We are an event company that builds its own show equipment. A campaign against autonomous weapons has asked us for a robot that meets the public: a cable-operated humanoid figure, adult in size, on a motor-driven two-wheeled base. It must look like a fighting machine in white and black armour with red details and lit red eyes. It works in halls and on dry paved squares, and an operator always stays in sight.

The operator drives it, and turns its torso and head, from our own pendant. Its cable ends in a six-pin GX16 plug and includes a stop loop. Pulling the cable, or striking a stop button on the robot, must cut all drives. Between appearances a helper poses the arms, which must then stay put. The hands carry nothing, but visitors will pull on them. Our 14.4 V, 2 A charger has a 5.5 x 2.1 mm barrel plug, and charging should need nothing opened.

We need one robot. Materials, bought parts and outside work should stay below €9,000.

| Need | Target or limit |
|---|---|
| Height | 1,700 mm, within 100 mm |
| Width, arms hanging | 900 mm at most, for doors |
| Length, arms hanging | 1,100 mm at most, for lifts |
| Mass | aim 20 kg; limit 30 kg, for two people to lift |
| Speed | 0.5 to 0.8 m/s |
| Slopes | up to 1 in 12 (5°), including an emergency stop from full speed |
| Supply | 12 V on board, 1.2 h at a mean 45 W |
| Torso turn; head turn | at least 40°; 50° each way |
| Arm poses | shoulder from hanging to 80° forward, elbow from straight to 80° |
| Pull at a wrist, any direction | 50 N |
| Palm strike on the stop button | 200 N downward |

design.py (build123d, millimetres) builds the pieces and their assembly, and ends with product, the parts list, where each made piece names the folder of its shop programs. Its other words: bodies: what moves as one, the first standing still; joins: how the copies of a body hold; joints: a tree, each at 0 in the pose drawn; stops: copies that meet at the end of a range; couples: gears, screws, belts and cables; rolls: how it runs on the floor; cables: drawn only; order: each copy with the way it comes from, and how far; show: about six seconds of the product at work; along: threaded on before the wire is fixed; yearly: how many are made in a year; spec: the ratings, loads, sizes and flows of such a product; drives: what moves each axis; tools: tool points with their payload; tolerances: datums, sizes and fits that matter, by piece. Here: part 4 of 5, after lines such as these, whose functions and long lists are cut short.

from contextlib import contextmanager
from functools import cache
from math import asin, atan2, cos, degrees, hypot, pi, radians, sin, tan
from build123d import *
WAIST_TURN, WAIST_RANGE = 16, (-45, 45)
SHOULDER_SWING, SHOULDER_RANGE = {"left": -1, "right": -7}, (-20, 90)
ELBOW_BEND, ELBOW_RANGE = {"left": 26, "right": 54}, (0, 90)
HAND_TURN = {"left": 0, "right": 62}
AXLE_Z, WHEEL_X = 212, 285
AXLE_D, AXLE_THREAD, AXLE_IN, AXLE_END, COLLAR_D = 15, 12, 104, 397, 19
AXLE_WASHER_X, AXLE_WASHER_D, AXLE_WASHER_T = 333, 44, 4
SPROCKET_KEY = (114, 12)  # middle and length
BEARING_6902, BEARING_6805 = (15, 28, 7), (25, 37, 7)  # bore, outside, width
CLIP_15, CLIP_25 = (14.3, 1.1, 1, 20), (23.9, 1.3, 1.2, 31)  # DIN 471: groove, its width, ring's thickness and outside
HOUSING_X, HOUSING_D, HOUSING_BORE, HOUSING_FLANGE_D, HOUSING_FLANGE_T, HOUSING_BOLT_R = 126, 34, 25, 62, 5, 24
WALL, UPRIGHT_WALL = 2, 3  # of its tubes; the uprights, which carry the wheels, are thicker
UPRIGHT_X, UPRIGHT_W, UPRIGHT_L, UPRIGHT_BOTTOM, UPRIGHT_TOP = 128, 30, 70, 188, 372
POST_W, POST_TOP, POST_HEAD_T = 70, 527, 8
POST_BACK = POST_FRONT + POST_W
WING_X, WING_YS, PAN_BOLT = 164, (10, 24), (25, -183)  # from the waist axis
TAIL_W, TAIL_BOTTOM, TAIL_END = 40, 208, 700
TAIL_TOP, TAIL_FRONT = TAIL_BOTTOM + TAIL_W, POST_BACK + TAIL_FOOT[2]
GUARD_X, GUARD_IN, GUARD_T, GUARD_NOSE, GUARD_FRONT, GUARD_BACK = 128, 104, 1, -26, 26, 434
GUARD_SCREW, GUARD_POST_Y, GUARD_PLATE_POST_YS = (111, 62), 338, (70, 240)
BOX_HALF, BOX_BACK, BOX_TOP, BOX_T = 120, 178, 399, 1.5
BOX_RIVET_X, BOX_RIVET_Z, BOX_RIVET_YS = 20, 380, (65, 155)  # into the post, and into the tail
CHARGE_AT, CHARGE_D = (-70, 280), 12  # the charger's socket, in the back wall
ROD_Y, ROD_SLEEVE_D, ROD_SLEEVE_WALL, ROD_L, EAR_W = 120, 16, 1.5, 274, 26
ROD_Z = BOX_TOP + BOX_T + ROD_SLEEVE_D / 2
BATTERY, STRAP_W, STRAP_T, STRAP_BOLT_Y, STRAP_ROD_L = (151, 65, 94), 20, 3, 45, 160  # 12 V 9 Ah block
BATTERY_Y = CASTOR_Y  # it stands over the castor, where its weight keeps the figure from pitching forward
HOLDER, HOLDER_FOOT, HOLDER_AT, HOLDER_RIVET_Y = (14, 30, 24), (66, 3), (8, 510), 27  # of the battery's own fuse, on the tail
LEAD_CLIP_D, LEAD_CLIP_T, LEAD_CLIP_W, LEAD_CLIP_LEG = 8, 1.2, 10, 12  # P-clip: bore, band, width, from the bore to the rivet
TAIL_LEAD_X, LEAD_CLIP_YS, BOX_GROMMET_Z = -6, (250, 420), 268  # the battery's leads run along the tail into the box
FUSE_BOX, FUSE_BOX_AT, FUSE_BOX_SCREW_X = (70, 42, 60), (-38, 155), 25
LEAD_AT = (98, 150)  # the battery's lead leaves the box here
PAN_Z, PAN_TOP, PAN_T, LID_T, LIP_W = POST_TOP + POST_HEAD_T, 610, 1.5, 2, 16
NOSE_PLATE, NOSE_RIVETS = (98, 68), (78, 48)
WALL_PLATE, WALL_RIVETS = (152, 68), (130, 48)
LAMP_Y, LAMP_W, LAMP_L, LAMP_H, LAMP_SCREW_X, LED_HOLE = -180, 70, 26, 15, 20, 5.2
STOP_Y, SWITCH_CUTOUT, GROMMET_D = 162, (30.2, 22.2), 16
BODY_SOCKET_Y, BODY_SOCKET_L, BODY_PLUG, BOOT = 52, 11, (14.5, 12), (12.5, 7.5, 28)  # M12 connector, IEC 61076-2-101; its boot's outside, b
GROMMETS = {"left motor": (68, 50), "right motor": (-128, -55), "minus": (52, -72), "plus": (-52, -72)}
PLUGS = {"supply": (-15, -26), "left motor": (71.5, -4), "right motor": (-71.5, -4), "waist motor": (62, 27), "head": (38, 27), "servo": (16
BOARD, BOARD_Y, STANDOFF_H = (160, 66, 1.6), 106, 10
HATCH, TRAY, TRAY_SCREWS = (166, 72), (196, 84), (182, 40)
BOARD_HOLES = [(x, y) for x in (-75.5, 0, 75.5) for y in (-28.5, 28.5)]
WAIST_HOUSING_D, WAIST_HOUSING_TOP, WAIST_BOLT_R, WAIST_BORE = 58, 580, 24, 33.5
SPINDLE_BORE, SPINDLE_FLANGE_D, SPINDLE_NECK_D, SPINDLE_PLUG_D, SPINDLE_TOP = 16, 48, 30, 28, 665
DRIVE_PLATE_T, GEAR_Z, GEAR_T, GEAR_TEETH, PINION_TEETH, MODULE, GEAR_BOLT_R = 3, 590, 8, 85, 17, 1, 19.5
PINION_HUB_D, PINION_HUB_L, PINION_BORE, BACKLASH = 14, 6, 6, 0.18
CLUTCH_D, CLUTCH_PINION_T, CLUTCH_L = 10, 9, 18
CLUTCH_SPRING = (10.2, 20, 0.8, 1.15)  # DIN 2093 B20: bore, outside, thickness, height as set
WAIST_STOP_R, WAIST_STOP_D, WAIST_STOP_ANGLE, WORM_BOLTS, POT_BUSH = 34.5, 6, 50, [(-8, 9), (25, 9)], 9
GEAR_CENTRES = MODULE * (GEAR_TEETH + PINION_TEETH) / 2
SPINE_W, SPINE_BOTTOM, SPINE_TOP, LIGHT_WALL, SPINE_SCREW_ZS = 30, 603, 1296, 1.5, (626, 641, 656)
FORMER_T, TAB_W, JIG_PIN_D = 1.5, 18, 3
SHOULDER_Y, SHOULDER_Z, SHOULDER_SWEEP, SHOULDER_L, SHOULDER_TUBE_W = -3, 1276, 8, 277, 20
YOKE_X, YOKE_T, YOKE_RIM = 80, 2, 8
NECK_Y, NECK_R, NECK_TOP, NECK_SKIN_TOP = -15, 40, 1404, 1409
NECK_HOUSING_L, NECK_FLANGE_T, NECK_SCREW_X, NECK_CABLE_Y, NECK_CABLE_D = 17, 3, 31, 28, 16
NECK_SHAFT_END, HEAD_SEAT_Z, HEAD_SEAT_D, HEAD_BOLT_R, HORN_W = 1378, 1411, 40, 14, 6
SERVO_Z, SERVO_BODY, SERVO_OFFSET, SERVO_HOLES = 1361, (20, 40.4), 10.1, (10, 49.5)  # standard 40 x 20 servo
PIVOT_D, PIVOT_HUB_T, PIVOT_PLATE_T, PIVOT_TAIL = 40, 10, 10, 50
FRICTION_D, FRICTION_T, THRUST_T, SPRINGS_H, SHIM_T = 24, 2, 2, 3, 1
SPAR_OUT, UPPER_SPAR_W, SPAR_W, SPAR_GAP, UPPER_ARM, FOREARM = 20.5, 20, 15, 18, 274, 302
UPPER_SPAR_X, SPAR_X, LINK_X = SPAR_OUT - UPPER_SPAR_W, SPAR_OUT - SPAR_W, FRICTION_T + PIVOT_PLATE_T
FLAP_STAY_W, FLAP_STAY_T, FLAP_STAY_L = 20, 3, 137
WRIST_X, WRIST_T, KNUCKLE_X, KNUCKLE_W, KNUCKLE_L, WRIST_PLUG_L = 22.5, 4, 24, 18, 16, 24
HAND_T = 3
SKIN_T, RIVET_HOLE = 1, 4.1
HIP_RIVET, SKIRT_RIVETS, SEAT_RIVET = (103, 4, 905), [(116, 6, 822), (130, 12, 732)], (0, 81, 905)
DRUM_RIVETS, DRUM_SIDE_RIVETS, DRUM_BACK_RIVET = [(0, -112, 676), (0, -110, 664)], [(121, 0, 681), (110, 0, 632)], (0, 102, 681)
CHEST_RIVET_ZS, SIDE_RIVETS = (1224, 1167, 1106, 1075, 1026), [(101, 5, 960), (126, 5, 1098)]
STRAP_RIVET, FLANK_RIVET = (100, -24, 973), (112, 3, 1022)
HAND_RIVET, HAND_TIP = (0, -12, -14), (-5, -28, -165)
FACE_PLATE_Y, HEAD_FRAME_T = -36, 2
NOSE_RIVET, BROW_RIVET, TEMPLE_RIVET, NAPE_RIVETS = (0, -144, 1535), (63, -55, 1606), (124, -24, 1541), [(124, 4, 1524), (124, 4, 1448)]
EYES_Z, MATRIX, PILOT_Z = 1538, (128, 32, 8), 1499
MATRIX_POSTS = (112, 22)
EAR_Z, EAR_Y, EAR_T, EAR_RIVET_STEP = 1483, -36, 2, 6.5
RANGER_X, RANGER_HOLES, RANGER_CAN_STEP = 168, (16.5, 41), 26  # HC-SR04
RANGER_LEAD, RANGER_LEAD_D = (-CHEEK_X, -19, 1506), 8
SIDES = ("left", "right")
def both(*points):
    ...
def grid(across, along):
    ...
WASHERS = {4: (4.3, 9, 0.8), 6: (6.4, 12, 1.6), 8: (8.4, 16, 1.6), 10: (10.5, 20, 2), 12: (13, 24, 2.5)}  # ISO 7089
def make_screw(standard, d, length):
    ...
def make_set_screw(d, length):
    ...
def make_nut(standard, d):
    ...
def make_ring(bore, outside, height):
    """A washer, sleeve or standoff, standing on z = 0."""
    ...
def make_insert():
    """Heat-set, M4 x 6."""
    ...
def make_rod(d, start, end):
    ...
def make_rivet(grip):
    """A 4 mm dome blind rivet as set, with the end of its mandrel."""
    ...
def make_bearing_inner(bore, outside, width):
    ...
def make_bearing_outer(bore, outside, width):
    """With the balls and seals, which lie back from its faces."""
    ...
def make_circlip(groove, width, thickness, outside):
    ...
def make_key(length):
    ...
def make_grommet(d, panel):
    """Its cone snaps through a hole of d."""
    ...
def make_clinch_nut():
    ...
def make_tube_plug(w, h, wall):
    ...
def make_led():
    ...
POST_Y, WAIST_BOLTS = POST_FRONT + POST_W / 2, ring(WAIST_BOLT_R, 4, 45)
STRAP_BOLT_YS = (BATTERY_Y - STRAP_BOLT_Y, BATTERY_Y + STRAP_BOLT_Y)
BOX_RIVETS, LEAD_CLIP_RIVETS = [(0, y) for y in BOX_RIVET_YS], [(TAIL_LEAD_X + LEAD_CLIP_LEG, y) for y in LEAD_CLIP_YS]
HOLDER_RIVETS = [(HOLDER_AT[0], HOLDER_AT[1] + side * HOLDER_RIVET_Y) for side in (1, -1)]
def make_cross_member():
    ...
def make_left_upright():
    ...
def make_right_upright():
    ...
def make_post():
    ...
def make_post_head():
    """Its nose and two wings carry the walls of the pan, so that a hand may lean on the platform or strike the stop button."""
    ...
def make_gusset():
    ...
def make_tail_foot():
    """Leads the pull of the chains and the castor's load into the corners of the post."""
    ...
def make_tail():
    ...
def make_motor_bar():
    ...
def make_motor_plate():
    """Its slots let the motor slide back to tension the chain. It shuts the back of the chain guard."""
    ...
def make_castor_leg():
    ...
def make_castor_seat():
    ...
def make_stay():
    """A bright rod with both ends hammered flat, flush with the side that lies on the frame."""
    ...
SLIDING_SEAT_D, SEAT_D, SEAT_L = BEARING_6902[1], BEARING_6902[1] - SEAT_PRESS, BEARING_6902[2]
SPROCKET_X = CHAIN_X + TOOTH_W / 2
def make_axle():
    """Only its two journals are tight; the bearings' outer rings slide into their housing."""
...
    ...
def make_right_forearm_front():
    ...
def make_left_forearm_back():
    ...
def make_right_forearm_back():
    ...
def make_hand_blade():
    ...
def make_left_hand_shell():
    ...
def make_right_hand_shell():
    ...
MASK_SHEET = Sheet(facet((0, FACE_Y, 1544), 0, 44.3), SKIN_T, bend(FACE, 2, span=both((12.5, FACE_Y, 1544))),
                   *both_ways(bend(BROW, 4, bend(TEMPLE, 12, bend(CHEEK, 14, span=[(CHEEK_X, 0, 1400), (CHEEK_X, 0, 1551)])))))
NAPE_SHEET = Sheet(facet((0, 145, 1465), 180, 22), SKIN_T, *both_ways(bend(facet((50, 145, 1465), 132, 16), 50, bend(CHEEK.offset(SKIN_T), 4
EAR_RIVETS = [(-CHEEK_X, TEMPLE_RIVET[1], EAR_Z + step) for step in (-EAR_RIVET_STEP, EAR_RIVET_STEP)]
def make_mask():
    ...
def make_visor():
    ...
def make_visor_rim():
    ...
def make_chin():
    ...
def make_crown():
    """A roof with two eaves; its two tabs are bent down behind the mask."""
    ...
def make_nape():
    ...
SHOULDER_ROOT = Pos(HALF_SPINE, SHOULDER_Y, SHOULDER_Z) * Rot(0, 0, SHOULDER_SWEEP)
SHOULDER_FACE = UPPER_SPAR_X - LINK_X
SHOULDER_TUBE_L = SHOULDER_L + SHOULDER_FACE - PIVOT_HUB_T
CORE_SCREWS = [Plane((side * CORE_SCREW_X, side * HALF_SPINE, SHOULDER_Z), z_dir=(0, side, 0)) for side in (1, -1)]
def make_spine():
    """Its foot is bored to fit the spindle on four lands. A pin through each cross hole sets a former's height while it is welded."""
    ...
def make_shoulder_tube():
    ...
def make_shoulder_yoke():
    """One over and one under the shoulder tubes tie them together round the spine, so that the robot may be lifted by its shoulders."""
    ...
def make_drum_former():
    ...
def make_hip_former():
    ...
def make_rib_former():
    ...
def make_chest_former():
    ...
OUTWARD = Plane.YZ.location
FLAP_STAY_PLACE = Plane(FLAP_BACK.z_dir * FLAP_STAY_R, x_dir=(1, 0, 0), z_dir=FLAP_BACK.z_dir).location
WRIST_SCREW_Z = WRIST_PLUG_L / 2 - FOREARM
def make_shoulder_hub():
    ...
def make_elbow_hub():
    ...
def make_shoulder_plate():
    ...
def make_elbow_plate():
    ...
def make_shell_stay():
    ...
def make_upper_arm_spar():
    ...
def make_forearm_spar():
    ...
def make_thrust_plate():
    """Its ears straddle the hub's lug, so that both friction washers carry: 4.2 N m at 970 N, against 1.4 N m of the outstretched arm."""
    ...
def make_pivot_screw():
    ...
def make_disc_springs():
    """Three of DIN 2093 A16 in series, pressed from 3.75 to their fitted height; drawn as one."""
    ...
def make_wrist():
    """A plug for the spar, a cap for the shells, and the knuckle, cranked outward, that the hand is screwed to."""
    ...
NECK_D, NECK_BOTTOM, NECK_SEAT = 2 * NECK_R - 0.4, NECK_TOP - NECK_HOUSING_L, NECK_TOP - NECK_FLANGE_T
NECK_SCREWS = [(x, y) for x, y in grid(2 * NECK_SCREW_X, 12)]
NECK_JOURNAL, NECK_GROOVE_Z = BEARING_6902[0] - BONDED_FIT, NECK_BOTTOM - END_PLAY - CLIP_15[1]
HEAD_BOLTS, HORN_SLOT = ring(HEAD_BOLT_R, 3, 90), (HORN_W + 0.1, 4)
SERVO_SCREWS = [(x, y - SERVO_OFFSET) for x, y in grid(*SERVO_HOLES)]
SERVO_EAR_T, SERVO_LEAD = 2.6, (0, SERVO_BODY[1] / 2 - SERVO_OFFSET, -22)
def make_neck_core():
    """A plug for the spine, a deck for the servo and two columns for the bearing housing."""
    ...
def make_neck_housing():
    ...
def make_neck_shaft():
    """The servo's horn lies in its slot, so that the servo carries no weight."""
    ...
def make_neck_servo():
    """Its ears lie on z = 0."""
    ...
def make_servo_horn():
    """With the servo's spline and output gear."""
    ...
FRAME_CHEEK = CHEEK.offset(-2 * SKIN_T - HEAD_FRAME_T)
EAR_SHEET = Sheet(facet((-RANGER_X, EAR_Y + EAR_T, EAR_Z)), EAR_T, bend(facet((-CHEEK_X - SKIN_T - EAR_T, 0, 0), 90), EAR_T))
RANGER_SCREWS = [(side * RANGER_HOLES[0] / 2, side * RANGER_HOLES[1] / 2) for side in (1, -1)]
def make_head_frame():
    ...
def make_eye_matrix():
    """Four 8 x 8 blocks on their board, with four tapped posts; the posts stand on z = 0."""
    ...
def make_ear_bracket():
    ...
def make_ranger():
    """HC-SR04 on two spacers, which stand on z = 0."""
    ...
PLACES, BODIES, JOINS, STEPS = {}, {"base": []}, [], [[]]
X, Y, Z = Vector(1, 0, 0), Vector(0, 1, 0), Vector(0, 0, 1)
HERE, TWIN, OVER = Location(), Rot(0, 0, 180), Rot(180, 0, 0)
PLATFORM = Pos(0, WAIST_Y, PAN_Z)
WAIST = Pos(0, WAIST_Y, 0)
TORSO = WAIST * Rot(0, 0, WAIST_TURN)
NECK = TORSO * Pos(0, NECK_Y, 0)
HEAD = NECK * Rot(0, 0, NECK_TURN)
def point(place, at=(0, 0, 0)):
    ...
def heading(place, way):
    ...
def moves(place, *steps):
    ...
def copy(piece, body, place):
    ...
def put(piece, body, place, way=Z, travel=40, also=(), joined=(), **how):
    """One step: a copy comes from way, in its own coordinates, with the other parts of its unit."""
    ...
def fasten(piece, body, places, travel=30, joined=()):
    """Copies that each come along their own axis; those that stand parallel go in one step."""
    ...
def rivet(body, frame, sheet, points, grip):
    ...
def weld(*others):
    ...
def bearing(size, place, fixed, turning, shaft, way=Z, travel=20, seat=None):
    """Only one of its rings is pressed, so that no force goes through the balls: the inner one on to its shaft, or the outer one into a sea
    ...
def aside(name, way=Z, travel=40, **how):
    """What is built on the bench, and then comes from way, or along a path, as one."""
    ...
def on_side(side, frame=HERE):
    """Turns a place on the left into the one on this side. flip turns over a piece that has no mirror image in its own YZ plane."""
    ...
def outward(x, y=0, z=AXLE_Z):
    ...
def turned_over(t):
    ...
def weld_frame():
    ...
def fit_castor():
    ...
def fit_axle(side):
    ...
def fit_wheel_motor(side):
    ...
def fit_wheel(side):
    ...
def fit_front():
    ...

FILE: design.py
def fit_platform():
    pan = put("Platform pan", "base", PLATFORM)
    for x, y in TOP_SCREWS:
        put("Clinch nut M3", "base", PLATFORM * Pos(x, y, PAN_H - PAN_T) * OVER, joined=[(pan, "press")], path=moves(HERE, (0, 0, -10), (-x / 4, -y / 4, 0), (0, 0, 40)))
    fasten("Screw M5x16", "base", [PLATFORM * Pos(x, y, PAN_T) for x, y in both(PAN_BOLT)], 90)
    fasten("Lock nut M5", "base", [PLATFORM * Pos(x, y, -POST_HEAD_T) * OVER for x, y in both(PAN_BOLT)], 20)
    hatch = PLATFORM * Pos(0, BOARD_Y)
    fasten("Clinch nut M3", "base", [hatch * Pos(x, y, PAN_T) for x, y in grid(*TRAY_SCREWS)], 15, [(pan, "press")])  # these and the lid's are clinched
    fasten("Grommet", "base", [PLATFORM * Pos(x, y) for x, y in GROMMETS.values()], 15, [(pan, "snap")])
    for piece, seat, rivets in (("Nose plate", NOSE_SEAT, NOSE_RIVETS), *[("Wall plate", seat, WALL_RIVETS) for seat in WALL_SEATS]):
        put(piece, "base", PLATFORM * seat)
        fasten(f"Rivet for {PAN_T + SKIN_T:g} mm", "base", [PLATFORM * seat * Pos(x, y, SKIN_T) for x, y in grid(*rivets)], 15)
    put("Body socket", "base", PLATFORM * BODY_SEAT)
    put("Body socket nut", "base", PLATFORM * BODY_SEAT * Pos(0, 0, -PAN_T) * OVER)
    with aside("waist drive", Z, 90):
        housing = put("Waist housing", "base", WAIST)
        bearing(6805, WAIST * Pos(0, 0, LOW_BEARING_Z), "base", "torso", "Waist spindle-1", -Z, seat=housing)
        bearing(6805, WAIST * Pos(0, 0, WAIST_HOUSING_TOP - WAIST_W), "base", "torso", "Waist spindle-1", seat=housing)
        put("Drive plate", "base", WAIST * Pos(0, 0, WAIST_HOUSING_TOP))
        fasten("Button screw M4x10, thread lock", "base", [WAIST * Pos(x, y, DRIVE_PLATE_TOP) for x, y in WAIST_BOLTS])
        motor, pot = (WAIST * Pos(x, 0, WAIST_HOUSING_TOP) for x in (GEAR_CENTRES, -GEAR_CENTRES))
        spin = Rot(0, 0, -WAIST_TURN * GEAR_TEETH / PINION_TEETH)
        put("Waist motor", "base", motor, -Z, also=[copy("Waist motor shaft", "waist pinion", motor * spin)])
        fasten("Button screw M3x8, thread lock", "base", [WAIST * Pos(x, y, DRIVE_PLATE_TOP) for x, y in WORM_SCREWS])
        put("Waist potentiometer", "base", pot, -Z, also=[copy("Potentiometer shaft", "sensor pinion", pot * spin)])
        put("Potentiometer nut", "base", pot * Pos(0, 0, DRIVE_PLATE_T))
        clutch, sensor = motor * spin * Pos(0, 0, GEAR_Z - WAIST_HOUSING_TOP), pot * spin * Pos(0, 0, GEAR_Z + GEAR_T - WAIST_HOUSING_TOP) * OVER
        for piece, body, place, way in (("Clutch hub", "waist pinion", clutch, Z), ("Sensor pinion", "sensor pinion", sensor, -Z)):
            put(piece, body, place, way)
            put(f"{piece.split()[0]} set screw, thread lock", body, place * Pos(PINION_BORE / 2 + 3.5, 0, -PINION_HUB_L / 2) * Rot(0, 90, 0), travel=8)
        put("Motor pinion", "waist pinion", clutch)
        put("Waist spindle", "torso", TORSO, travel=70)
        put("Circlip 25", "torso", TORSO * Pos(0, 0, GROOVE_Z), -Z, 15, joined=[("Waist spindle-1", "snap")])
        put("Waist gear", "torso", TORSO * Pos(0, 0, GEAR_Z), travel=90)
        fasten("Gear screw, thread lock", "torso", [TORSO * Pos(x, y, GEAR_Z + GEAR_T) for x, y in GEAR_BOLTS])
        put("Stop screw, thread lock", "torso", TORSO * Pos(0, -WAIST_STOP_R, GEAR_Z + GEAR_T))
        for piece, z in (("Washer M10", 0), ("Clutch spring", WASHERS[CLUTCH_D][2]), ("Clutch nut, thread lock", WASHERS[CLUTCH_D][2] + CLUTCH_SPRING[3])):
            put(piece, "waist pinion", clutch * Pos(0, 0, CLUTCH_PINION_T + z))
    fasten("Screw M5x20", "base", [WAIST * Pos(x, y, POST_TOP) * OVER for x, y in WAIST_BOLTS])
    put("Main switch", "base", PLATFORM * SWITCH_SEAT, joined=[(pan, "snap")])
    put("Control socket", "base", PLATFORM * SOCKET_SEAT * Pos(0, 0, -PAN_T), -Z, 20)
    put("Socket nut", "base", PLATFORM * SOCKET_SEAT)
    with aside("board", -Z, 45):
        tray = put("Board tray", "base", hatch * Pos(0, 0, -PAN_T))
        fasten("Standoff M3", "base", [hatch * Pos(x, y, -PAN_T) for x, y in BOARD_HOLES], 15, [(tray, "press")])  # clinched
        put("Control board", "base", hatch * Pos(0, 0, BOARD_Z))
        fasten("Button screw M3x6, thread lock", "base", [hatch * Pos(x, y, BOARD_Z + BOARD[2]) for x, y in BOARD_HOLES])
    fasten("Button screw M3x6, thread lock", "base", [hatch * Pos(x, y, -PAN_T) * OVER for x, y in grid(*TRAY_SCREWS)])
    with aside("stop", Z, 60):  # the board is plugged in from above before this goes on
        put("Stop plate", "base", WAIST * Pos(0, 0, PAN_TOP))
        put("Stop button", "base", WAIST * Pos(0, STOP_Y, PAN_TOP + LID_T))
        put("Stop button contacts", "base", WAIST * Pos(0, STOP_Y, PAN_TOP + LID_T), -Z)
    fasten("Button screw M3x6", "base", [WAIST * Pos(x, y, PAN_TOP + LID_T) for x, y in STOP_PLATE_SCREWS])


def fit_lid():
    with aside("lid", path=[[0, 0, 3], [0, -320, 0]]):
        lid, hood = WAIST * Pos(0, 0, PAN_TOP), WAIST * Pos(0, LAMP_Y, PAN_TOP + LID_T)
        put("Lamp hood", "base", hood)
        put("Red LED", "base", hood * LAMP_SEAT, -Z, 12, joined=[("Lamp hood-1", "glue")])
        put("Platform lid", "base", lid, -Z)
        fasten("Tapping screw 2.9x9.5", "base", [lid * Pos(x, y) * OVER for x, y in LAMP_SCREWS])
    fasten("Button screw M3x6", "base", [WAIST * Pos(x, y, PAN_TOP + LID_T) for x, y in LID_SCREWS])
    put("Body plug", "base", PLATFORM * BODY_PLUG_SEAT, -Z, 15, [copy("Body plug boot", "base", PLATFORM * BODY_PLUG_SEAT)])


def fit_battery():
    put("Battery box", "base", HERE, path=[[0, 0, 15], [300, 0, 0]])
    for side, out in zip(SIDES, (1, -1)):
        at = on_side(side)
        with aside(f"{side} guard", path=[[0, 55, 0], [40 * out, 0, 0]]):
            guard = put("Chain guard", "base", at(Pos(0, 0, AXLE_Z), Rot(0, 180, 0)), X)
            put("Clinch nut M3", "base", at(Pos(*GUARD_SCREW, TAIL_TOP - GUARD_T) * OVER), travel=10, joined=[(guard, "press")])  # clinched
        put("Button screw M3x6", "base", at(Pos(*GUARD_SCREW, BOX_FLOOR)), path=[[0, 0, 170], [150 * out, 0, 0]])
        with aside(f"{side} guard plate", X * -out, 35):
            put("Guard plate", "base", at(Pos(0, 0, AXLE_Z), Rot(0, 180, 0)), X)
            fasten("Guard post", "base", [at(outward(GUARD_PLATE_X + GUARD_T, y)) for y in GUARD_PLATE_POST_YS])
            fasten("Button screw M4x8, thread lock", "base", [at(outward(GUARD_PLATE_X, y) * OVER) for y in GUARD_PLATE_POST_YS])
        fasten("Button screw M4x8, thread lock", "base", [at(outward(GUARD_X + GUARD_T, y)) for y in (GUARD_POST_Y, *GUARD_PLATE_POST_YS)])
    rivet("base", lambda place: place * Pos(0, 0, -BOX_T) * OVER, BOX_SHEET, both((BOX_RIVET_X, POST_BACK, BOX_RIVET_Z)), BOX_T + WALL)
    fasten(f"Rivet for {BOX_T + WALL:g} mm", "base", [Pos(x, y, BOX_FLOOR) for x, y in BOX_RIVETS], 15)
    put("Grommet", "base", BOX_GROMMET_SEAT, travel=15, joined=[("Battery box-1", "snap")])
    put("Charge socket", "base", CHARGE_SEAT)
    put("Charge socket nut", "base", CHARGE_SEAT * Pos(0, 0, -BOX_T) * OVER, path=[[0, -20, 0], [0, 0, 165], [-130, 0, 0]])
    put("Fuse holder", "base", Pos(*HOLDER_AT, TAIL_TOP))
    fasten(f"Rivet for {HOLDER_FOOT[1] + WALL:g} mm", "base", [Pos(x, y, TAIL_TOP + HOLDER_FOOT[1]) for x, y in HOLDER_RIVETS], 15)
    fasten("Lead clip", "base", [Pos(TAIL_LEAD_X, y, TAIL_TOP) for y in LEAD_CLIP_YS])
    fasten(f"Rivet for {2 * LEAD_CLIP_T + WALL:g} mm", "base", [Pos(x, y, TAIL_TOP + 2 * LEAD_CLIP_T) for x, y in LEAD_CLIP_RIVETS], 15)
    put("Battery tray", "base", Pos(0, BATTERY_Y, TAIL_TOP))
    fasten("Tie rod", "base", [Pos(0, y, TAIL_BOTTOM - 8 + STRAP_ROD_L) for y in STRAP_BOLT_YS], 80)
    fasten("Lock nut M4", "base", [Pos(0, y, TAIL_BOTTOM) * OVER for y in STRAP_BOLT_YS])
    fasten("Lock nut M4", "base", [Pos(0, y, BATTERY_Z) for y in STRAP_BOLT_YS], 160)
    put("Battery", "base", Pos(0, BATTERY_Y, BATTERY_Z), travel=120)
    put("Terminal hood", "base", Pos(0, BATTERY_Y, BATTERY_TOP))
    put("Battery strap", "base", Pos(0, BATTERY_Y, STRAP_TOP))
    fasten("Lock nut M4", "base", [Pos(0, y, STRAP_TOP + STRAP_T) for y in STRAP_BOLT_YS], 70)
    with aside("battery cover", Z, 25):
        put("Battery cover", "base", HERE)
        put("Fuse box", "base", Pos(*FUSE_BOX_AT, BOX_TOP + BOX_T))
        fasten("Button screw M4x10", "base", [Pos(x, y, BOX_TOP) * OVER for x, y in FUSE_BOX_SCREWS])
    put("Rod sleeve", "base", outward(-BOX_IN, ROD_Y, ROD_Z), Y, 20)
    put("Cross rod", "base", outward(ROD_L / 2, ROD_Y, ROD_Z), travel=ROD_L)
    for piece, x in (("Washer M6", BOX_HALF), ("Lock nut M6", BOX_HALF + WASHERS[6][2])):
        fasten(piece, "base", [on_side(side)(outward(x, ROD_Y, ROD_Z)) for side in SIDES])
    for n, side in enumerate(SIDES, 1):
        put(f"{side.title()} conduit", "base", HERE, joined=[(f"Grommet-{n}", "press")], in_place="threaded")


def pivot(place, fixed):
    """The inner washer of a friction pivot; what it returns closes the pivot once the link is on."""
    put("Friction washer", fixed, place)

    def close():
        z = LINK_X
        for piece, t in (("Friction washer", FRICTION_T), ("Thrust plate", THRUST_T), ("Disc springs", SPRINGS_H), ("Pivot shim", SHIM_T), ("Pivot screw", 0)):
            put(piece, fixed, place * Pos(0, 0, z))
            z += t
    return close


def arm_frames(side):
    """Shoulder, upper arm, forearm and hand, as on the left."""
    hub = SHOULDER_ROOT * Pos(SHOULDER_L, 0, 0)
    upper = hub * Rot(-SHOULDER_SWING[side], 0, 0)
    fore = upper * Pos(UPPER_SPAR_X + LINK_X - SPAR_X, 0, -UPPER_ARM) * Rot(-ELBOW_BEND[side], 0, 0)
    return hub, upper, fore, fore * Pos(WRIST_X + KNUCKLE_X, 0, -FOREARM - WRIST_T - KNUCKLE_L) * Rot(0, 0, HAND_TURN[side])


def fit_torso_frame():
    with aside("torso frame", Z, 80):
        spine = put("Spine", "torso", TORSO)
        for name in ("Rib", "Hip", "Drum", "Chest"):
            put(f"{name} former", "torso", TORSO, Z if name in ("Rib", "Chest") else -Z, {"Rib": 220, "Hip": 330, "Drum": 110, "Chest": 90}[name], joined=weld(spine))
        yoke = put("Shoulder yoke", "torso", TORSO * Pos(0, 0, SHOULDER_Z - SHOULDER_TUBE_W / 2 - YOKE_T), joined=weld(spine))
        for side in SIDES:
            at = on_side(side, TORSO)
            tube = put("Shoulder tube", "torso", at(SHOULDER_ROOT, Rot(0, 180, 0)), X, joined=weld(spine, yoke))
            put("Shoulder hub", "torso", at(SHOULDER_ROOT * Pos(SHOULDER_TUBE_L, 0, 0) * OUTWARD), joined=weld(tube))
        put("Shoulder yoke", "torso", TORSO * Pos(0, 0, SHOULDER_Z + SHOULDER_TUBE_W / 2), joined=weld(spine, "Shoulder tube-1", "Shoulder tube-2"))
    fasten("Button screw M4x6, thread lock", "torso", [TORSO * seat.location for seat in SPINE_SCREWS])


def fit_neck():
    put("Neck core", "torso", NECK)
    fasten("Tapping screw 3.5x9.5", "torso", [TORSO * seat.location for seat in CORE_SCREWS], 15)
    put("Neck servo", "torso", NECK * Pos(0, 0, SERVO_Z), travel=70, also=[copy("Servo horn", "head", HEAD * Pos(0, 0, SERVO_Z))])
    fasten("Tapping screw 2.9x9.5", "torso", [NECK * Pos(x, y, SERVO_Z + SERVO_EAR_T) for x, y in SERVO_SCREWS])
    with aside("neck bearing", Z, 40):
        housing = put("Neck housing", "torso", NECK)
        bearing(6902, NECK * Pos(0, 0, NECK_BOTTOM), "torso", "head", "Neck shaft-1", -Z, seat=housing)
        bearing(6902, NECK * Pos(0, 0, NECK_TOP - SEAT_L), "torso", "head", "Neck shaft-1", seat=housing)
        put("Neck grommet", "torso", NECK * Pos(0, NECK_CABLE_Y, NECK_SEAT), joined=[(housing, "snap")])
        put("Neck shaft", "head", HEAD)
        put("Circlip 15", "head", HEAD * Pos(0, 0, NECK_GROOVE_Z), -Z, 15, joined=[("Neck shaft-1", "snap")])
    fasten("Tapping screw 2.9x9.5", "torso", [NECK * Pos(x, y, NECK_TOP) for x, y in NECK_SCREWS])
    put("Neck sleeve", "torso", TORSO, travel=170)
    fasten("Tapping screw 2.9x9.5", "torso", [TORSO * NECK_SHEET.seat(p) for p in NECK_SKIN_SCREWS])


def fit_torso_skins():
    at, t = lambda place: TORSO * place, SKIN_T
    put("Drum back", "torso", TORSO, path=moves(TORSO, (0, 28, 0), (0, 0, 50), (0, 130, 0)))
    put("Drum front", "torso", TORSO, path=moves(TORSO, (0, -35, 0), (0, 0, 25), (0, -130, 0)))
    rivet("torso", at, DRUM_FRONT_SHEET, DRUM_RIVETS, t + FORMER_T)
    rivet("torso", at, DRUM_FRONT_SHEET, both(DRUM_SIDE_RIVETS[0]), 2 * t + FORMER_T)
    rivet("torso", at, DRUM_FRONT_SHEET, both(DRUM_SIDE_RIVETS[1]), 2 * t)
    rivet("torso", at, DRUM_BACK_SHEET, [DRUM_BACK_RIVET], t + FORMER_T)
    put("Skirt back", "torso", TORSO, Y, 160)
    rivet("torso", at, SKIRT_BACK_SHEET, [SEAT_RIVET] + both(HIP_RIVET), t + FORMER_T)
    put("Skirt front", "torso", TORSO, -Y, 160)
    rivet("torso", at, SKIRT_FRONT_SHEET, both(*SKIRT_RIVETS), 2 * t)
    put("Bodice", "torso", TORSO, -Y, 120)
    put("Breastplate", "torso", TORSO, -Y, 120)
    put("Back cover", "torso", TORSO, Y, 120)
    put("Collar", "torso", TORSO, travel=220)
    put("Collar band", "torso", TORSO, travel=220)
    rivet("torso", at, BAND_SHEET, [CHEST_RIVETS[0], BACK_RIVETS[0]], 3 * t + FORMER_T)
    rivet("torso", at, BREAST_SHEET, [CHEST_RIVETS[1], *CHEST_RIVETS[3:], *both(STRAP_RIVET)], 2 * t)
    rivet("torso", at, BREAST_SHEET, CHEST_RIVETS[2:3], 2 * t + FORMER_T)
    rivet("torso", at, BACK_SHEET, BACK_RIVETS[1:], t + FORMER_T)
    rivet("torso", at, BACK_SHEET, both(SIDE_RIVETS[0], FLANK_RIVET), 3 * t)
    rivet("torso", at, BACK_SHEET, both(SIDE_RIVETS[1]), 3 * t + FORMER_T)


def fit_arm(side):
    at, name, n, out = on_side(side, TORSO), side.title(), SIDES.index(side) + 1, X if side == "left" else -X
    (hub, upper, fore, hand), upper_arm, forearm = arm_frames(side), f"{side} upper arm", f"{side} forearm"
    spar_seat, plate_seat, flat = lambda width: Pos(SPAR_OUT - width / 2, 0, -SPAR_GAP), lambda x: Pos(x - PIVOT_PLATE_T, 0, 0) * OUTWARD, turned_over(PIVOT_PLATE_T)
    close = pivot(at(hub * Pos(SHOULDER_FACE, 0, 0) * OUTWARD), "torso")
    with aside(upper_arm, heading(at(hub), out), 170):
        tube = put("Upper arm spar", upper_arm, at(upper * spar_seat(UPPER_SPAR_W), TWIN))
        disc = put("Shoulder plate", upper_arm, at(upper * plate_seat(UPPER_SPAR_X), flat), -Y, joined=weld(tube))
        put("Shell stay", upper_arm, at(upper * FLAP_STAY_PLACE, TWIN), joined=weld(disc))
        put("Elbow hub", upper_arm, at(upper * Pos(UPPER_SPAR_X - PIVOT_HUB_T, 0, -UPPER_ARM) * OUTWARD), -Z, joined=weld(tube))
    close()
    close = pivot(at(upper * Pos(UPPER_SPAR_X, 0, -UPPER_ARM) * OUTWARD), upper_arm)
    with aside(forearm, heading(at(hub), out), 40):
        tube = put("Forearm spar", forearm, at(fore * spar_seat(SPAR_W), TWIN))
        put("Elbow plate", forearm, at(fore * plate_seat(SPAR_X), flat), -Y, joined=weld(tube))
    close()
    put("Wrist", forearm, at(fore * Pos(WRIST_X, 0, -FOREARM), TWIN), -Z)
    put("Tapping screw 2.9x9.5", forearm, at(fore * Pos(SPAR_OUT, 0, WRIST_SCREW_Z) * OUTWARD))
    put("Insert M4", forearm, at(hand * OVER), joined=[(f"Wrist-{n}", "press")])  # melted in
    for body, frame, link, sheet, points in ((upper_arm, upper, "upper arm", UPPER_FRONT_SHEET, UPPER_RIVETS), (forearm, fore, "forearm", FORE_FRONT_SHEET, FORE_RIVETS)):
        put(f"{name} {link} back", body, at(frame), Y, 60)
        put(f"{name} {link} front", body, at(frame), -Y, 60)
        rivet(body, lambda place: at(frame * place), sheet, points, 2 * SKIN_T + LIGHT_WALL)
    put(f"{name} shoulder shell", upper_arm, at(upper), Vector(0, -0.2, 1), 150)
    rivet(upper_arm, lambda place: at(upper * place), FLAP_SHEET, FLAP_RIVETS, SKIN_T + FLAP_STAY_T)
    blade = put("Hand blade", forearm, at(hand), -Z)
    put("Button screw M4x8, thread lock", forearm, at(hand * Pos(0, 0, -HAND_T) * OVER))
    put(f"{name} hand shell", forearm, at(hand), -Y, joined=[(blade, "glue")])  # bonded, or it would turn on its one rivet
    rivet(forearm, lambda place: at(hand * place), LEAF_SHEET, [HAND_RIVET], SKIN_T + HAND_T)


def fit_head():
    at, front, t = lambda place: HEAD * place, Plane.XZ.location, SKIN_T
    frame = put("Head frame", "head", HEAD)
    fasten("Button screw M3x6, thread lock", "head", [HEAD * Pos(x, y, HEAD_SEAT_Z + HEAD_FRAME_T) for x, y in HEAD_BOLTS])
    eyes = HEAD * Pos(0, FACE_PLATE_Y, EYES_Z) * front
    put("Eye matrix", "head", eyes)
    fasten("Button screw M3x6, thread lock", "head", [eyes * Pos(x, y, -HEAD_FRAME_T) * OVER for x, y in grid(*MATRIX_POSTS)])
    put("Red LED", "head", HEAD * Pos(0, FACE_PLATE_Y + HEAD_FRAME_T + 1, PILOT_Z) * front, -Z, joined=[(frame, "glue")])
    put("Chin", "head", HEAD, -Y)
    put("Visor rim", "head", HEAD, -Y, 170, joined=[("Chin-1", "glue")])  # solvent cement
    put("Visor", "head", HEAD, -Y, 170)
    put("Mask", "head", HEAD, -Y, 170)
    rivet("head", at, MASK_SHEET, [NOSE_RIVET], 2 * t)
    rivet("head", at, MASK_SHEET, both(TEMPLE_RIVET), 3 * t + HEAD_FRAME_T)
    put("Nape", "head", HEAD, Y, 170)
    rivet("head", at, NAPE_SHEET, both(*NAPE_RIVETS), 4 * t + HEAD_FRAME_T)
    put("Ear grommet", "head", HEAD * Plane((-FRAME_CHEEK.origin.X, *RANGER_LEAD[1:]), z_dir=-X).location, joined=[(frame, "snap")])
    put("Ear bracket", "head", HEAD, -X)
    rivet("head", lambda place: HEAD * place * Pos(0, 0, -EAR_T) * OVER, EAR_SHEET, EAR_RIVETS, 3 * t + HEAD_FRAME_T + EAR_T)
    ranger = HEAD * Pos(-RANGER_X, EAR_Y, EAR_Z) * front
    put("Ultrasonic ranger", "head", ranger)
    fasten("Ranger screw, thread lock", "head", [ranger * Pos(x, y, 4.6) for x, y in RANGER_SCREWS])
    fasten("Nut M2", "head", [ranger * Pos(x, y, -EAR_T) * OVER for x, y in RANGER_SCREWS])
    put("Crown", "head", HEAD, Vector(0, 0.8, 0.6), 200)
    rivet("head", at, MASK_SHEET, both(BROW_RIVET), 2 * t)
    put("Neckerchief", "torso", TORSO, in_place="tied")


weld_frame()
fit_castor()
for one in SIDES:
    fit_axle(one)
    fit_wheel_motor(one)
fit_front()
fit_platform()
fit_battery()
for one in SIDES:
    fit_wheel(one)
fit_torso_frame()
fit_neck()
fit_torso_skins()
fit_lid()
for one in SIDES:
    fit_arm(one)
fit_head()


def copies(name, piece):
    return [place * piece for place in PLACES[name]]


if __name__ == "__main__":
    assembly = Compound(children=[
        *copies("Cross member", make_cross_member()),  # Cross member
        *copies("Left upright", make_left_upright()),  # Left upright
        *copies("Right upright", make_right_upright()),  # Right upright
        *copies("Post", make_post()),  # Post
        *copies("Tail", make_tail()),  # Tail
        *copies("Motor bar", make_motor_bar()),  # Motor bar
        *copies("Castor leg", make_castor_leg()),  # Castor leg
        *copies("Post head", make_post_head()),  # Post head
        *copies("Gusset", make_gusset()),  # Gusset
        *copies("Tail foot", make_tail_foot()),  # Tail foot
        *copies("Motor plate", make_motor_plate()),  # Motor plate
        *copies("Castor seat", make_castor_seat()),  # Castor seat
        *copies("Stay", make_stay()),  # Stay
        *copies("Axle", make_axle()),  # Axle
        *copies("Bearing housing", make_bearing_housing()),  # Bearing housing
        *copies("Wheel hub", make_wheel_hub()),  # Wheel hub
        *copies("Left axle block", make_left_axle_block()),  # Left axle block
        *copies("Right axle block", make_right_axle_block()),  # Right axle block
        *copies("Block spacer", make_block_spacer()),  # Block spacer
        *copies("Rod sleeve", make_rod_sleeve()),  # Rod sleeve
        *copies("Motor cap", make_motor_cap()),  # Motor cap
        *copies("Chain guard", make_chain_guard()),  # Chain guard
        *copies("Battery box", make_battery_box()),  # Battery box
        *copies("Battery cover", make_battery_cover()),  # Battery cover
        *copies("Battery strap", make_battery_strap()),  # Battery strap
        *copies("Grille", make_grille()),  # Grille

        *copies("Platform pan", make_platform_pan()),  # Platform pan
        *copies("Board tray", make_board_tray()),  # Board tray
        *copies("Platform lid", make_platform_lid()),  # Platform lid
        *copies("Nose plate", make_nose_plate()),  # Nose plate
        *copies("Lamp hood", make_lamp_hood()),  # Lamp hood
        *copies("Control board", make_control_board()),  # Control board
        *copies("Waist housing", make_waist_housing()),  # Waist housing
        *copies("Waist spindle", make_waist_spindle()),  # Waist spindle
        *copies("Neck housing", make_neck_housing()),  # Neck housing
        *copies("Neck shaft", make_neck_shaft()),  # Neck shaft
        *copies("Waist gear", make_waist_gear()),  # Waist gear
        *copies("Sensor pinion", make_sensor_pinion()),  # Sensor pinion
        *copies("Motor pinion", make_motor_pinion()),  # Motor pinion
        *copies("Clutch hub", make_clutch_hub()),  # Clutch hub
        *copies("Drive plate", make_drive_plate()),  # Drive plate
        *copies("Spine", make_spine()),  # Spine
        *copies("Shoulder tube", make_shoulder_tube()),  # Shoulder tube
        *copies("Upper arm spar", make_upper_arm_spar()),  # Upper arm spar
        *copies("Forearm spar", make_forearm_spar()),  # Forearm spar
        *copies("Drum former", make_drum_former()),  # Drum former
        *copies("Hip former", make_hip_former()),  # Hip former
        *copies("Rib former", make_rib_former()),  # Rib former
        *copies("Chest former", make_chest_former()),  # Chest former
        *copies("Shoulder hub", make_shoulder_hub()),  # Shoulder hub
        *copies("Elbow hub", make_elbow_hub()),  # Elbow hub
        *copies("Shoulder plate", make_shoulder_plate()),  # Shoulder plate
        *copies("Elbow plate", make_elbow_plate()),  # Elbow plate
        *copies("Shell stay", make_shell_stay()),  # Shell stay
        *copies("Hand blade", make_hand_blade()),  # Hand blade
        *copies("Head frame", make_head_frame()),  # Head frame
        *copies("Ear bracket", make_ear_bracket()),  # Ear bracket
        *copies("Wrist", make_wrist()),  # Wrist
        *copies("Neck core", make_neck_core()),  # Neck core
        *copies("Drum front", make_drum_front()),  # Drum front
        *copies("Drum back", make_drum_back()),  # Drum back
        *copies("Breastplate", make_breastplate()),  # Breastplate
        *copies("Back cover", make_back_cover()),  # Back cover
        *copies("Collar", make_collar()),  # Collar
        *copies("Chin", make_chin()),  # Chin
        *copies("Left upper arm back", make_left_upper_arm_back()),  # Left upper arm back
        *copies("Right upper arm back", make_right_upper_arm_back()),  # Right upper arm back
        *copies("Left forearm back", make_left_forearm_back()),  # Left forearm back
        *copies("Right forearm back", make_right_forearm_back()),  # Right forearm back
        *copies("Skirt front", make_skirt_front()),  # Skirt front
        *copies("Skirt back", make_skirt_back()),  # Skirt back
        *copies("Bodice", make_bodice()),  # Bodice
        *copies("Neck sleeve", make_neck_sleeve()),  # Neck sleeve
        *copies("Mask", make_mask()),  # Mask
        *copies("Crown", make_crown()),  # Crown
        *copies("Nape", make_nape()),  # Nape
        *copies("Left shoulder shell", make_left_shoulder_shell()),  # Left shoulder shell
        *copies("Right shoulder shell", make_right_shoulder_shell()),  # Right shoulder shell
        *copies("Left upper arm front", make_left_upper_arm_front()),  # Left upper arm front
        *copies("Right upper arm front", make_right_upper_arm_front()),  # Right upper arm front
        *copies("Left forearm front", make_left_forearm_front()),  # Left forearm front
        *copies("Right forearm front", make_right_forearm_front()),  # Right forearm front
        *copies("Left hand shell", make_left_hand_shell()),  # Left hand shell
        *copies("Right hand shell", make_right_hand_shell()),  # Right hand shell
        *copies("Visor", make_visor()),  # Visor
        *copies("Visor rim", make_visor_rim()),  # Visor rim
        *copies("Guard plate", make_guard_plate()),  # Guard plate
        *copies("Battery tray", make_battery_tray()),  # Battery tray
        *copies("Stop plate", make_stop_plate()),  # Stop plate
        *copies("Wall plate", make_wall_plate()),  # Wall plate
        *copies("Shoulder yoke", make_shoulder_yoke()),  # Shoulder yoke
        *copies("Collar band", make_collar_band()),  # Collar band
        *copies("Terminal hood", make_terminal_hood()),  # Terminal hood
        *copies("Tyre", make_tyre()),  # Tyre
        *copies("Rim", make_rim()),  # Rim
        *copies("Castor plate", make_castor_plate()),  # Castor plate
        *copies("Castor fork", make_castor_fork()),  # Castor fork
        *copies("Castor wheel", make_castor_wheel()),  # Castor wheel
        *copies("Left wheel motor", make_left_wheel_motor()),  # Left wheel motor
        *copies("Right wheel motor", make_right_wheel_motor()),  # Right wheel motor
        *copies("Wheel motor shaft", make_wheel_motor_shaft()),  # Wheel motor shaft
        *copies("Axle sprocket", make_axle_sprocket()),  # Axle sprocket
        *copies("Motor sprocket", make_motor_sprocket()),  # Motor sprocket
        *copies("Chain", make_chain()),  # Chain
        *copies("Axle spacer", make_ring(AXLE_D + 0.1, COLLAR_D, HOUSING_X - SPROCKET_X)),  # Axle spacer
        *copies("Drive pin", make_drive_pin()),  # Drive pin
        *copies("Pin clip", make_pin_clip()),  # Pin clip
        *copies("Sprocket key", make_key(SPROCKET_KEY[1])),  # Sprocket key
        *copies("Circlip 15", make_circlip(*CLIP_15)),  # Circlip 15
        *copies("Circlip 25", make_circlip(*CLIP_25)),  # Circlip 25
        *copies("Axle washer", make_ring(13.5, AXLE_WASHER_D, AXLE_WASHER_T)),  # Axle washer
        *copies("Upright plug", make_tube_plug(UPRIGHT_W, UPRIGHT_L, UPRIGHT_WALL)),  # Upright plug
        *copies("Tail plug", make_tube_plug(TAIL_W, TAIL_W, WALL)),  # Tail plug
        *copies("Bearing 6902 inner ring", make_bearing_inner(*BEARING_6902)),  # Bearing 6902 inner ring
        *copies("Bearing 6902 outer ring", make_bearing_outer(*BEARING_6902)),  # Bearing 6902 outer ring
        *copies("Bearing 6805 inner ring", make_bearing_inner(*BEARING_6805)),  # Bearing 6805 inner ring
        *copies("Bearing 6805 outer ring", make_bearing_outer(*BEARING_6805)),  # Bearing 6805 outer ring
        *copies("Battery", make_battery()),  # Battery
        *copies("Fuse box", make_fuse_box()),  # Fuse box
        *copies("Fuse holder", make_fuse_holder()),  # Fuse holder
        *copies("Lead clip", make_lead_clip()),  # Lead clip
        *copies("Tie rod", make_rod(4, -STRAP_ROD_L, 0)),  # Tie rod
        *copies("Cross rod", make_rod(6, -ROD_L, 0)),  # Cross rod
        *copies("Grommet", make_grommet(GROMMET_D, PAN_T)),  # Grommet
        *copies("Neck grommet", make_grommet(NECK_CABLE_D, NECK_FLANGE_T)),  # Neck grommet
        *copies("Ear grommet", make_grommet(RANGER_LEAD_D, 3 * SKIN_T + HEAD_FRAME_T)),  # Ear grommet
        *copies("Stop button", make_stop_button()),  # Stop button
        *copies("Stop button contacts", make_stop_contacts()),  # Stop button contacts
        *copies("Main switch", make_main_switch()),  # Main switch
        *copies("Control socket", make_control_socket()),  # Control socket
        *copies("Socket nut", make_thin_nut(16, 18)),  # Socket nut
        *copies("Body socket", make_body_socket()),  # Body socket
        *copies("Body socket nut", make_thin_nut(16, 19)),  # Body socket nut
        *copies("Body plug", make_body_plug()),  # Body plug
        *copies("Body plug boot", make_body_plug_boot()),  # Body plug boot
        *copies("Left conduit", make_left_conduit()),  # Left conduit
        *copies("Right conduit", make_right_conduit()),  # Right conduit
        *copies("Charge socket", make_charge_socket()),  # Charge socket
        *copies("Charge socket nut", make_thin_nut(CHARGE_D, 14)),  # Charge socket nut
        *copies("Waist motor", make_waist_motor()),  # Waist motor
        *copies("Waist motor shaft", make_flatted_shaft(17.9, 14)),  # Waist motor shaft
        *copies("Waist potentiometer", make_waist_potentiometer()),  # Waist potentiometer
        *copies("Potentiometer shaft", make_flatted_shaft(13.9, 24)),  # Potentiometer shaft
        *copies("Potentiometer nut", make_thin_nut(POT_BUSH, 12)),  # Potentiometer nut
        *copies("Neck servo", make_neck_servo()),  # Neck servo
        *copies("Servo horn", make_servo_horn()),  # Servo horn
        *copies("Eye matrix", make_eye_matrix()),  # Eye matrix
        *copies("Ultrasonic ranger", make_ranger()),  # Ultrasonic ranger
        *copies("Red LED", make_led()),  # Red LED
        *copies("Neckerchief", make_neckerchief()),  # Neckerchief
        *copies("Pivot screw", make_pivot_screw()),  # Pivot screw
        *copies("Friction washer", make_ring(8.4, FRICTION_D, FRICTION_T)),  # Friction washer
        *copies("Thrust plate", make_thrust_plate()),  # Thrust plate
        *copies("Pivot shim", make_ring(8.1, 14, SHIM_T)),  # Pivot shim
        *copies("Disc springs", make_disc_springs()),  # Disc springs
        *copies("Clutch spring", make_clutch_spring()),  # Clutch spring
        *copies("Clutch nut, thread lock", make_nut("ISO4035", CLUTCH_D)),  # Clutch nut, thread lock
        *copies("Guard post", make_guard_post()),  # Guard post
        *copies("Stop screw, thread lock", make_screw("ISO4762", 6, 20)),  # Stop screw, thread lock
        *copies("Gear screw, thread lock", make_screw("ISO4762", 3, 12)),  # Gear screw, thread lock
        *copies("Housing screw, thread lock", make_screw("ISO4762", 5, 14)),  # Housing screw, thread lock
        *copies("Wheel screw, thread lock", make_screw("ISO4762", 6, 12)),  # Wheel screw, thread lock
        *copies("Motor screw, thread lock", make_screw("ISO4762", 6, 16)),  # Motor screw, thread lock
        *copies("Ranger screw, thread lock", make_screw("ISO4762", 2, 10)),  # Ranger screw, thread lock
        *copies("Sensor set screw, thread lock", make_set_screw(3, 4)),  # Sensor set screw, thread lock
        *copies("Clutch set screw, thread lock", make_set_screw(4, 4)),  # Clutch set screw, thread lock
        *copies("Sprocket set screw, thread lock", make_set_screw(4, 4)),  # Sprocket set screw, thread lock
        *copies("Screw M5x16", make_screw("ISO4762", 5, 16)),  # Screw M5x16
        *copies("Screw M5x20", make_screw("ISO4762", 5, 20)),  # Screw M5x20
        *copies("Screw M8x20", make_screw("ISO4762", 8, 20)),  # Screw M8x20
        *copies("Screw M8x70", make_screw("ISO4762", 8, 70)),  # Screw M8x70
        *copies("Button screw M3x6", make_screw("ISO7380", 3, 6)),  # Button screw M3x6
        *copies("Button screw M4x10", make_screw("ISO7380", 4, 10)),  # Button screw M4x10
        *copies("Button screw M3x6, thread lock", make_screw("ISO7380", 3, 6)),  # Button screw M3x6, thread lock
        *copies("Button screw M3x8, thread lock", make_screw("ISO7380", 3, 8)),  # Button screw M3x8, thread lock
        *copies("Button screw M4x6, thread lock", make_screw("ISO7380", 4, 6)),  # Button screw M4x6, thread lock
        *copies("Button screw M4x8, thread lock", make_screw("ISO7380", 4, 8)),  # Button screw M4x8, thread lock
        *copies("Button screw M4x10, thread lock", make_screw("ISO7380", 4, 10)),  # Button screw M4x10, thread lock
        *copies("Tapping screw 2.9x9.5", make_screw("TAPPING", 2.9, 9.5)),  # Tapping screw 2.9x9.5
        *copies("Tapping screw 3.5x9.5", make_screw("TAPPING", 3.5, 9.5)),  # Tapping screw 3.5x9.5
        *copies("Tapping screw 4.2x13", make_screw("TAPPING", 4.2, 13)),  # Tapping screw 4.2x13
        *copies("Set screw M4x16", make_set_screw(4, 16)),  # Set screw M4x16
        *copies("Lock nut M4", make_nut("ISO10511", 4)),  # Lock nut M4
        *copies("Lock nut M5", make_nut("ISO10511", 5)),  # Lock nut M5
        *copies("Lock nut M6", make_nut("ISO10511", 6)),  # Lock nut M6
        *copies("Lock nut M8", make_nut("ISO10511", 8)),  # Lock nut M8
        *copies("Lock nut M12", make_nut("ISO10511", 12)),  # Lock nut M12
        *copies("Thin nut M12", make_nut("ISO4035", 12)),  # Thin nut M12
        *copies("Nut M2", make_nut("ISO4032", 2)),  # Nut M2
        *copies("Washer M6", make_ring(*WASHERS[6])),  # Washer M6
        *copies("Washer M8", make_ring(*WASHERS[8])),  # Washer M8
        *copies("Washer M10", make_ring(*WASHERS[10])),  # Washer M10
        *copies("Washer M12", make_ring(*WASHERS[12])),  # Washer M12
        *copies("Insert M4", make_insert()),  # Insert M4
        *copies("Clinch nut M3", make_clinch_nut()),  # Clinch nut M3
        *copies("Standoff M3", make_ring(3, 4.2, STANDOFF_H)),  # Standoff M3
        *copies("Rivet for 2 mm", make_rivet(2)),  # Rivet for 2 mm
        *copies("Rivet for 2.5 mm", make_rivet(2.5)),  # Rivet for 2.5 mm
        *copies("Rivet for 3 mm", make_rivet(3)),  # Rivet for 3 mm
        *copies("Rivet for 3.5 mm", make_rivet(3.5)),  # Rivet for 3.5 mm
        *copies("Rivet for 4 mm", make_rivet(4)),  # Rivet for 4 mm
        *copies("Rivet for 4.4 mm", make_rivet(4.4)),  # Rivet for 4.4 mm
        *copies("Rivet for 4.5 mm", make_rivet(4.5)),  # Rivet for 4.5 mm
        *copies("Rivet for 5 mm", make_rivet(5)),  # Rivet for 5 mm
        *copies("Rivet for 5.4 mm", make_rivet(5.4)),  # Rivet for 5.4 mm
        *copies("Rivet for 6 mm", make_rivet(6)),  # Rivet for 6 mm
        *copies("Rivet for 7 mm", make_rivet(7)),  # Rivet for 7 mm
    ])

ALU, ALU_SHEET, ALU_TUBE = "aluminium 6061-T6", "aluminium 5052-H32", "aluminium 6063-T6"
BLACK_PAINT, BLACK_ANODISED, BLACK, WHITE, RED = "#161616 paint", "#161616 anodised aluminium", "#101012 plastic", "#f2f0f2 plastic", "#c01822 plastic"
WHEEL = "pneumatic barrow wheel 4.80/4.00-8, stud tread, steel rim with 4 holes on 60"
CASTOR_UNIT = "plate castor that swivels, rubber wheel 75 mm, 100 high, holes on 61.5 x 51.5, 60 kg"
WHEEL_MOTOR = "wiper worm gear motor 12 V 50 W, 45 rpm, 5 N m rated, 11 N m peak, 10 A peak, self-locking, with suppression"
WAIST_MOTOR = "worm gear motor 46 x 32, 12 V, 30 rpm, 0.5 N m rated, 1 N m and 1.5 A peak, self-locking, with suppression"
POT_UNIT = "potentiometer 10k, 3 turns, 6 mm D shaft, M9 bush"
SERVO_UNIT = "hobby servo, standard 40 x 20, 20 kg cm, 5 V 2 A peak, with potentiometer and bar horn"
MATRIX_UNIT = "LED dot matrix 8 x 32, red, MAX7219, 5 V 0.3 A"
STOP_UNIT = "latching mushroom stop button, panel hole 22.3, 1 NC contact, 10 A"
SOCKET_UNIT = "six-pin GX16 panel socket with nut, 5 A"
BODY_SOCKET_UNIT = "panel socket M12, 12 poles, A-coded, with leads and M16 nut, 1.5 A a pole"
BODY_PLUG_UNIT = "plug M12, 12 poles, A-coded, moulded on two leads of 1.5 m"
CHARGE_UNIT = "DC panel socket 5.5 x 2.1 with M12 nut, 5 A"


def made(name, material, finish, **more):
    return {name: {"folder": name.lower().replace(" ", "_"), "material": material, "finish": finish, **more}}


def bought(what, material, finish, grams, **more):
    return {"bought": what, "material": material, "finish": finish, "grams": grams, **more}


def thread(male, d, pitch, start, end):
    return {"male": male, "d": d, "pitch": pitch, "from": list(start), "to": list(end)}


def blind_rivet(grip):
    length, grips = (6, "1 to 3") if grip <= 3 else (8, "3 to 5") if grip <= 5 else (10, "5 to 6.5") if grip <= 6.5 else (12, "6.5 to 8.5")
    return bought(f"blind rivet 4 x {length}, dome, aluminium, grip {grips}", "aluminium AlMg3.5", "aluminium", 0.6, set=True)


def seats(size, d, heights, faces=(), others=()):
    """The faces of a turned piece that take ball bearings; the flat ones, as (diameter, z), that set their end play; and other fits, as (size, diameter, z)."""
    rounds = [{"at": [0, across / 2, z], "size": band, "ra": 0.8} for band, across, z in (*[(size, d, z) for z in heights], *others)]
    return {"general": "ISO 2768-mK", "features": rounds + [{"at": [0, across / 2, z], "place": 0.05} for across, z in faces]}


def hinge(name, on, moves, place, axis=Z, **more):
    return {"name": name, "type": "hinge", "on": on, "moves": moves, "at": point(place), "axis": heading(place, axis), **more}


def from_pose(travel, pose):
    return [end - pose for end in travel]


def arm_joints(side, n):
    at, (hub, upper, fore, hand) = on_side(side, TORSO), arm_frames(side)
    return [hinge(f"{side} shoulder", "torso", f"{side} upper arm", at(hub), -X, range=from_pose(SHOULDER_RANGE, SHOULDER_SWING[side]), holds_by=[f"Friction washer-{4 * n - 3}", f"Shoulder plate-{n}"]),
            hinge(f"{side} elbow", f"{side} upper arm", f"{side} forearm", at(fore), -X, range=from_pose(ELBOW_RANGE, ELBOW_BEND[side]), holds_by=[f"Friction washer-{4 * n - 1}", f"Elbow plate-{n}"])]


def run(body, frame, *points):
    """Points of a cable on one body; a point may be (point, direction)."""
    return [[body, point(frame, p[0]), heading(frame, p[1])] if len(p) == 2 else [body, point(frame, p)] for p in points]


def cable(d, finish, *runs):
    return {"d": d, "finish": finish, "through": [p for one in runs for p in one]}


def plug(name, way=Z, x=0):
    """Where a lead leaves its plug on the board."""
    return (PLUGS[name][0] + x, PLUGS[name][1] + BOARD_Y, BOARD_Z + BOARD[2] + 4), way


def grommet(name):
    return (*GROMMETS[name], 0), Z


def to_body_socket(name, x):
    return run("base", PLATFORM, plug(name), (PLUGS[name][0] / 2 + x, 95, 52), (point(BODY_SEAT, (x, 0, 14)), -Z))


def down_the_conduit(side):
    line = conduit_line(side)
    return run("base", HERE, *[(line @ (i / 16), line % (i / 16)) for i in range(17)])


def up_the_spine(x):
    """From the body's plug round a slack loop into the spindle, and up to the neck."""
    return (run("base", PLATFORM, *[(point(BODY_PLUG_SEAT, (x, 0, -BODY_PLUG[1] - z)), -Z) for z in (0, BOOT[2])], ((x, BODY_SOCKET_Y / 2, -76), -Y), ((x, 0, -40), Z), ((x, 0, -10), Z))
            + run("torso", TORSO, ((x, 0, SPINDLE_TOP), Z), ((x, 0, SPINE_TOP + 3), Z)))


def along_the_tail(x, z):
    """Through the two clips and the grommet into the box; x and z give the lead's place in the bundle."""
    clips = [(y + end * LEAD_CLIP_W / 2, TAIL_TOP + LEAD_CLIP_T + LEAD_CLIP_D / 2) for y in reversed(LEAD_CLIP_YS) for end in (1, -1)]
    return run("base", Pos(TAIL_LEAD_X + x, 0, z), *[((0, y, height), -Y) for y, height in (*clips, (BOX_BACK + 2, BOX_GROMMET_Z), (BOX_BACK - 6, BOX_GROMMET_Z))])


def from_minus_tab(n):
    """The n-th lead from the rear tab: past the front one, out of the hood, down to the tail and past the fuse holder."""
    x, (tab_x, tab_y, z) = TAB_X - n * TAB_LEAD_STEP, BATTERY_MINUS
    return run("base", HERE, ((tab_x, tab_y, z), -Y), ((x, BATTERY_Y - 14, z), -Y), ((x, BATTERY_Y - 36, z), -Y), (x - 14, BATTERY_Y - 62, 305), ((-n * TAB_LEAD_STEP, HOLDER_AT[1] + 10, TAIL_TOP + 10), -Y))


BATTERY_PLUS, BATTERY_MINUS = (point(Pos(0, BATTERY_Y, BATTERY_Z + 3), tab) for tab in BATTERY_TABS)
HOLDER_IN, HOLDER_OUT = ((HOLDER_AT[0], HOLDER_AT[1] + side * HOLDER[1] / 2, TAIL_TOP + HOLDER[2] / 2) for side in (1, -1))
SWITCH_IN, SWITCH_OUT = (point(SWITCH_SEAT, (x, y, z - 4)) for x, y, z in SWITCH_TABS[::2])
SWITCH_BACK = Vector(heading(SWITCH_SEAT, -Z))
STOP_TERMINALS = [(x, STOP_Y, PAN_H + LID_T - 40) for x in (19, -19)]
SOCKET_BACK = Vector(heading(SOCKET_SEAT, -Z))
PALE, DARK, RED_WIRE = "#d8d8d0 plastic", "black rubber", "red plastic"
LED_LEADS = [(-1.27, RED_WIRE), (1.27, DARK)]
CHARGE_PLUS, CHARGE_MINUS = (point(CHARGE_SEAT, tab) for tab in CHARGE_TABS)

# 12 V, 13 A peak: battery, its own 20 A fuse, along the tail to the 15 A fuse, main switch (2.5 mm2), plug J1 of the board; back to the battery by the pale lead.
#   The battery's tabs wear insulated flag receptacles, under the hood.
# Charging, 2 A: from the socket in the battery box through the 3 A fuse to the battery, with the main switch off and nothing opened. The charger (14.4 V) is a unit of its own.
# 12 V drives, 11 A peak: from J1 through the stop relay K1. Its coil is fed through the stop button (J8) and a loop in the operator's cable (J9),
#   so pressing the one or pulling the other cuts all drives. K1 feeds two MOSFET bridges (U1 and U2, DRV8701, with Q1 to Q8) for the wheel motors (J2 and J3,
#   2 x 1.5 mm2 in the conduits), U3 (DRV8871, 3.6 A) for the waist motor (1.5 A peak, J4), and U5, the 5 V 2 A converter of the neck servo (J6).
#   Each wheel bridge chops at 4 A by its shunt, without the controller, and tells it the current: stalled, a motor turns 19 W into heat, less than at its rated load.
# 12 V logic, 1.1 A fuse: from J1 to the controller A1, the relay's coil and the converter U4.
# 5 V logic, 1 A: U4 feeds the waist potentiometer (J10), the lamp (J7), the operator's pendant (J9),
#   and by the head's lead (J5) the eye matrix, the pilot LED and the ranger.
# J5 and J6 lead to the 12-pole socket in the pan's floor, where the servo's supply and the return have two poles each; from its plug the leads of head and servo run up the spine.
# The operator's pendant and its cable are a controller of their own: the wiring ends at their socket.
# The worms hold wheels and waist; there are no brakes.
# The board's plugs and crimped terminals aren't drawn
CABLES = [
    cable(3.5, RED_WIRE, run("base", HERE, (BATTERY_PLUS, -Y), (Vector(BATTERY_PLUS) - Y * 14, -Y), (TAB_X - 12, BATTERY_Y - 64, 303), (HOLDER_IN, -Y))),
    cable(3.5, RED_WIRE, run("base", HERE, (HOLDER_OUT, -Y)), along_the_tail(1.85, -0.6), run("base", HERE, (-12, 142, 305), ((FUSE_BOX_AT[0] + 1.5, FUSE_BOX_AT[1], BOX_TOP - 6), Z), ((FUSE_BOX_AT[0] + 1.5, FUSE_BOX_AT[1], BOX_TOP + BOX_T), Z))),
    cable(2, RED_WIRE, run("base", HERE, (CHARGE_PLUS, -Y), (-58, 138, 305), ((FUSE_BOX_AT[0] - 2.5, FUSE_BOX_AT[1], BOX_TOP - 6), Z), ((FUSE_BOX_AT[0] - 2.5, FUSE_BOX_AT[1], BOX_TOP + BOX_T), Z))),
    cable(2, DARK, from_minus_tab(2), along_the_tail(0, 2.4), run("base", HERE, (-38, 124, 276), (CHARGE_MINUS, Y))),
    cable(3.5, PALE, run("base", HERE, ((FUSE_BOX_AT[0] - 14, FUSE_BOX_AT[1] - FUSE_BOX[1] / 2, 440), -Y), (-52, 85, 455)), run("base", PLATFORM, grommet("plus"), (-85, -30, 30), (-90, 50, 38), (SWITCH_IN, -SWITCH_BACK))),
    cable(3.5, RED_WIRE, run("base", PLATFORM, (SWITCH_OUT, SWITCH_BACK), (-40, 88, 44), plug("supply", -Z, -2.5))),
    cable(3.5, PALE, from_minus_tab(1), along_the_tail(-1.85, -0.6), run("base", HERE, (10, 125, 275), (85, 140, 340), ((*LEAD_AT, BOX_TOP), Z), ((LEAD_AT[0], ROD_Y + 4, ROD_Z + 17), -Y), (70, 84, 416), (48, 72, 470)),
          run("base", PLATFORM, grommet("minus"), (56, -40, 10), (50, 25, 10), (26, 62, 34), plug("supply", -Z, 2.5))),
    cable(6, DARK, run("base", PLATFORM, plug("left motor"), ((70, 76, 41), -Y), ((*GROMMETS["left motor"], 15), -Z)), down_the_conduit("left")),
    cable(6, DARK, run("base", PLATFORM, plug("right motor"), (-100, 55, 56), (-124, -22, 48), ((*GROMMETS["right motor"], 15), -Z)), down_the_conduit("right")),
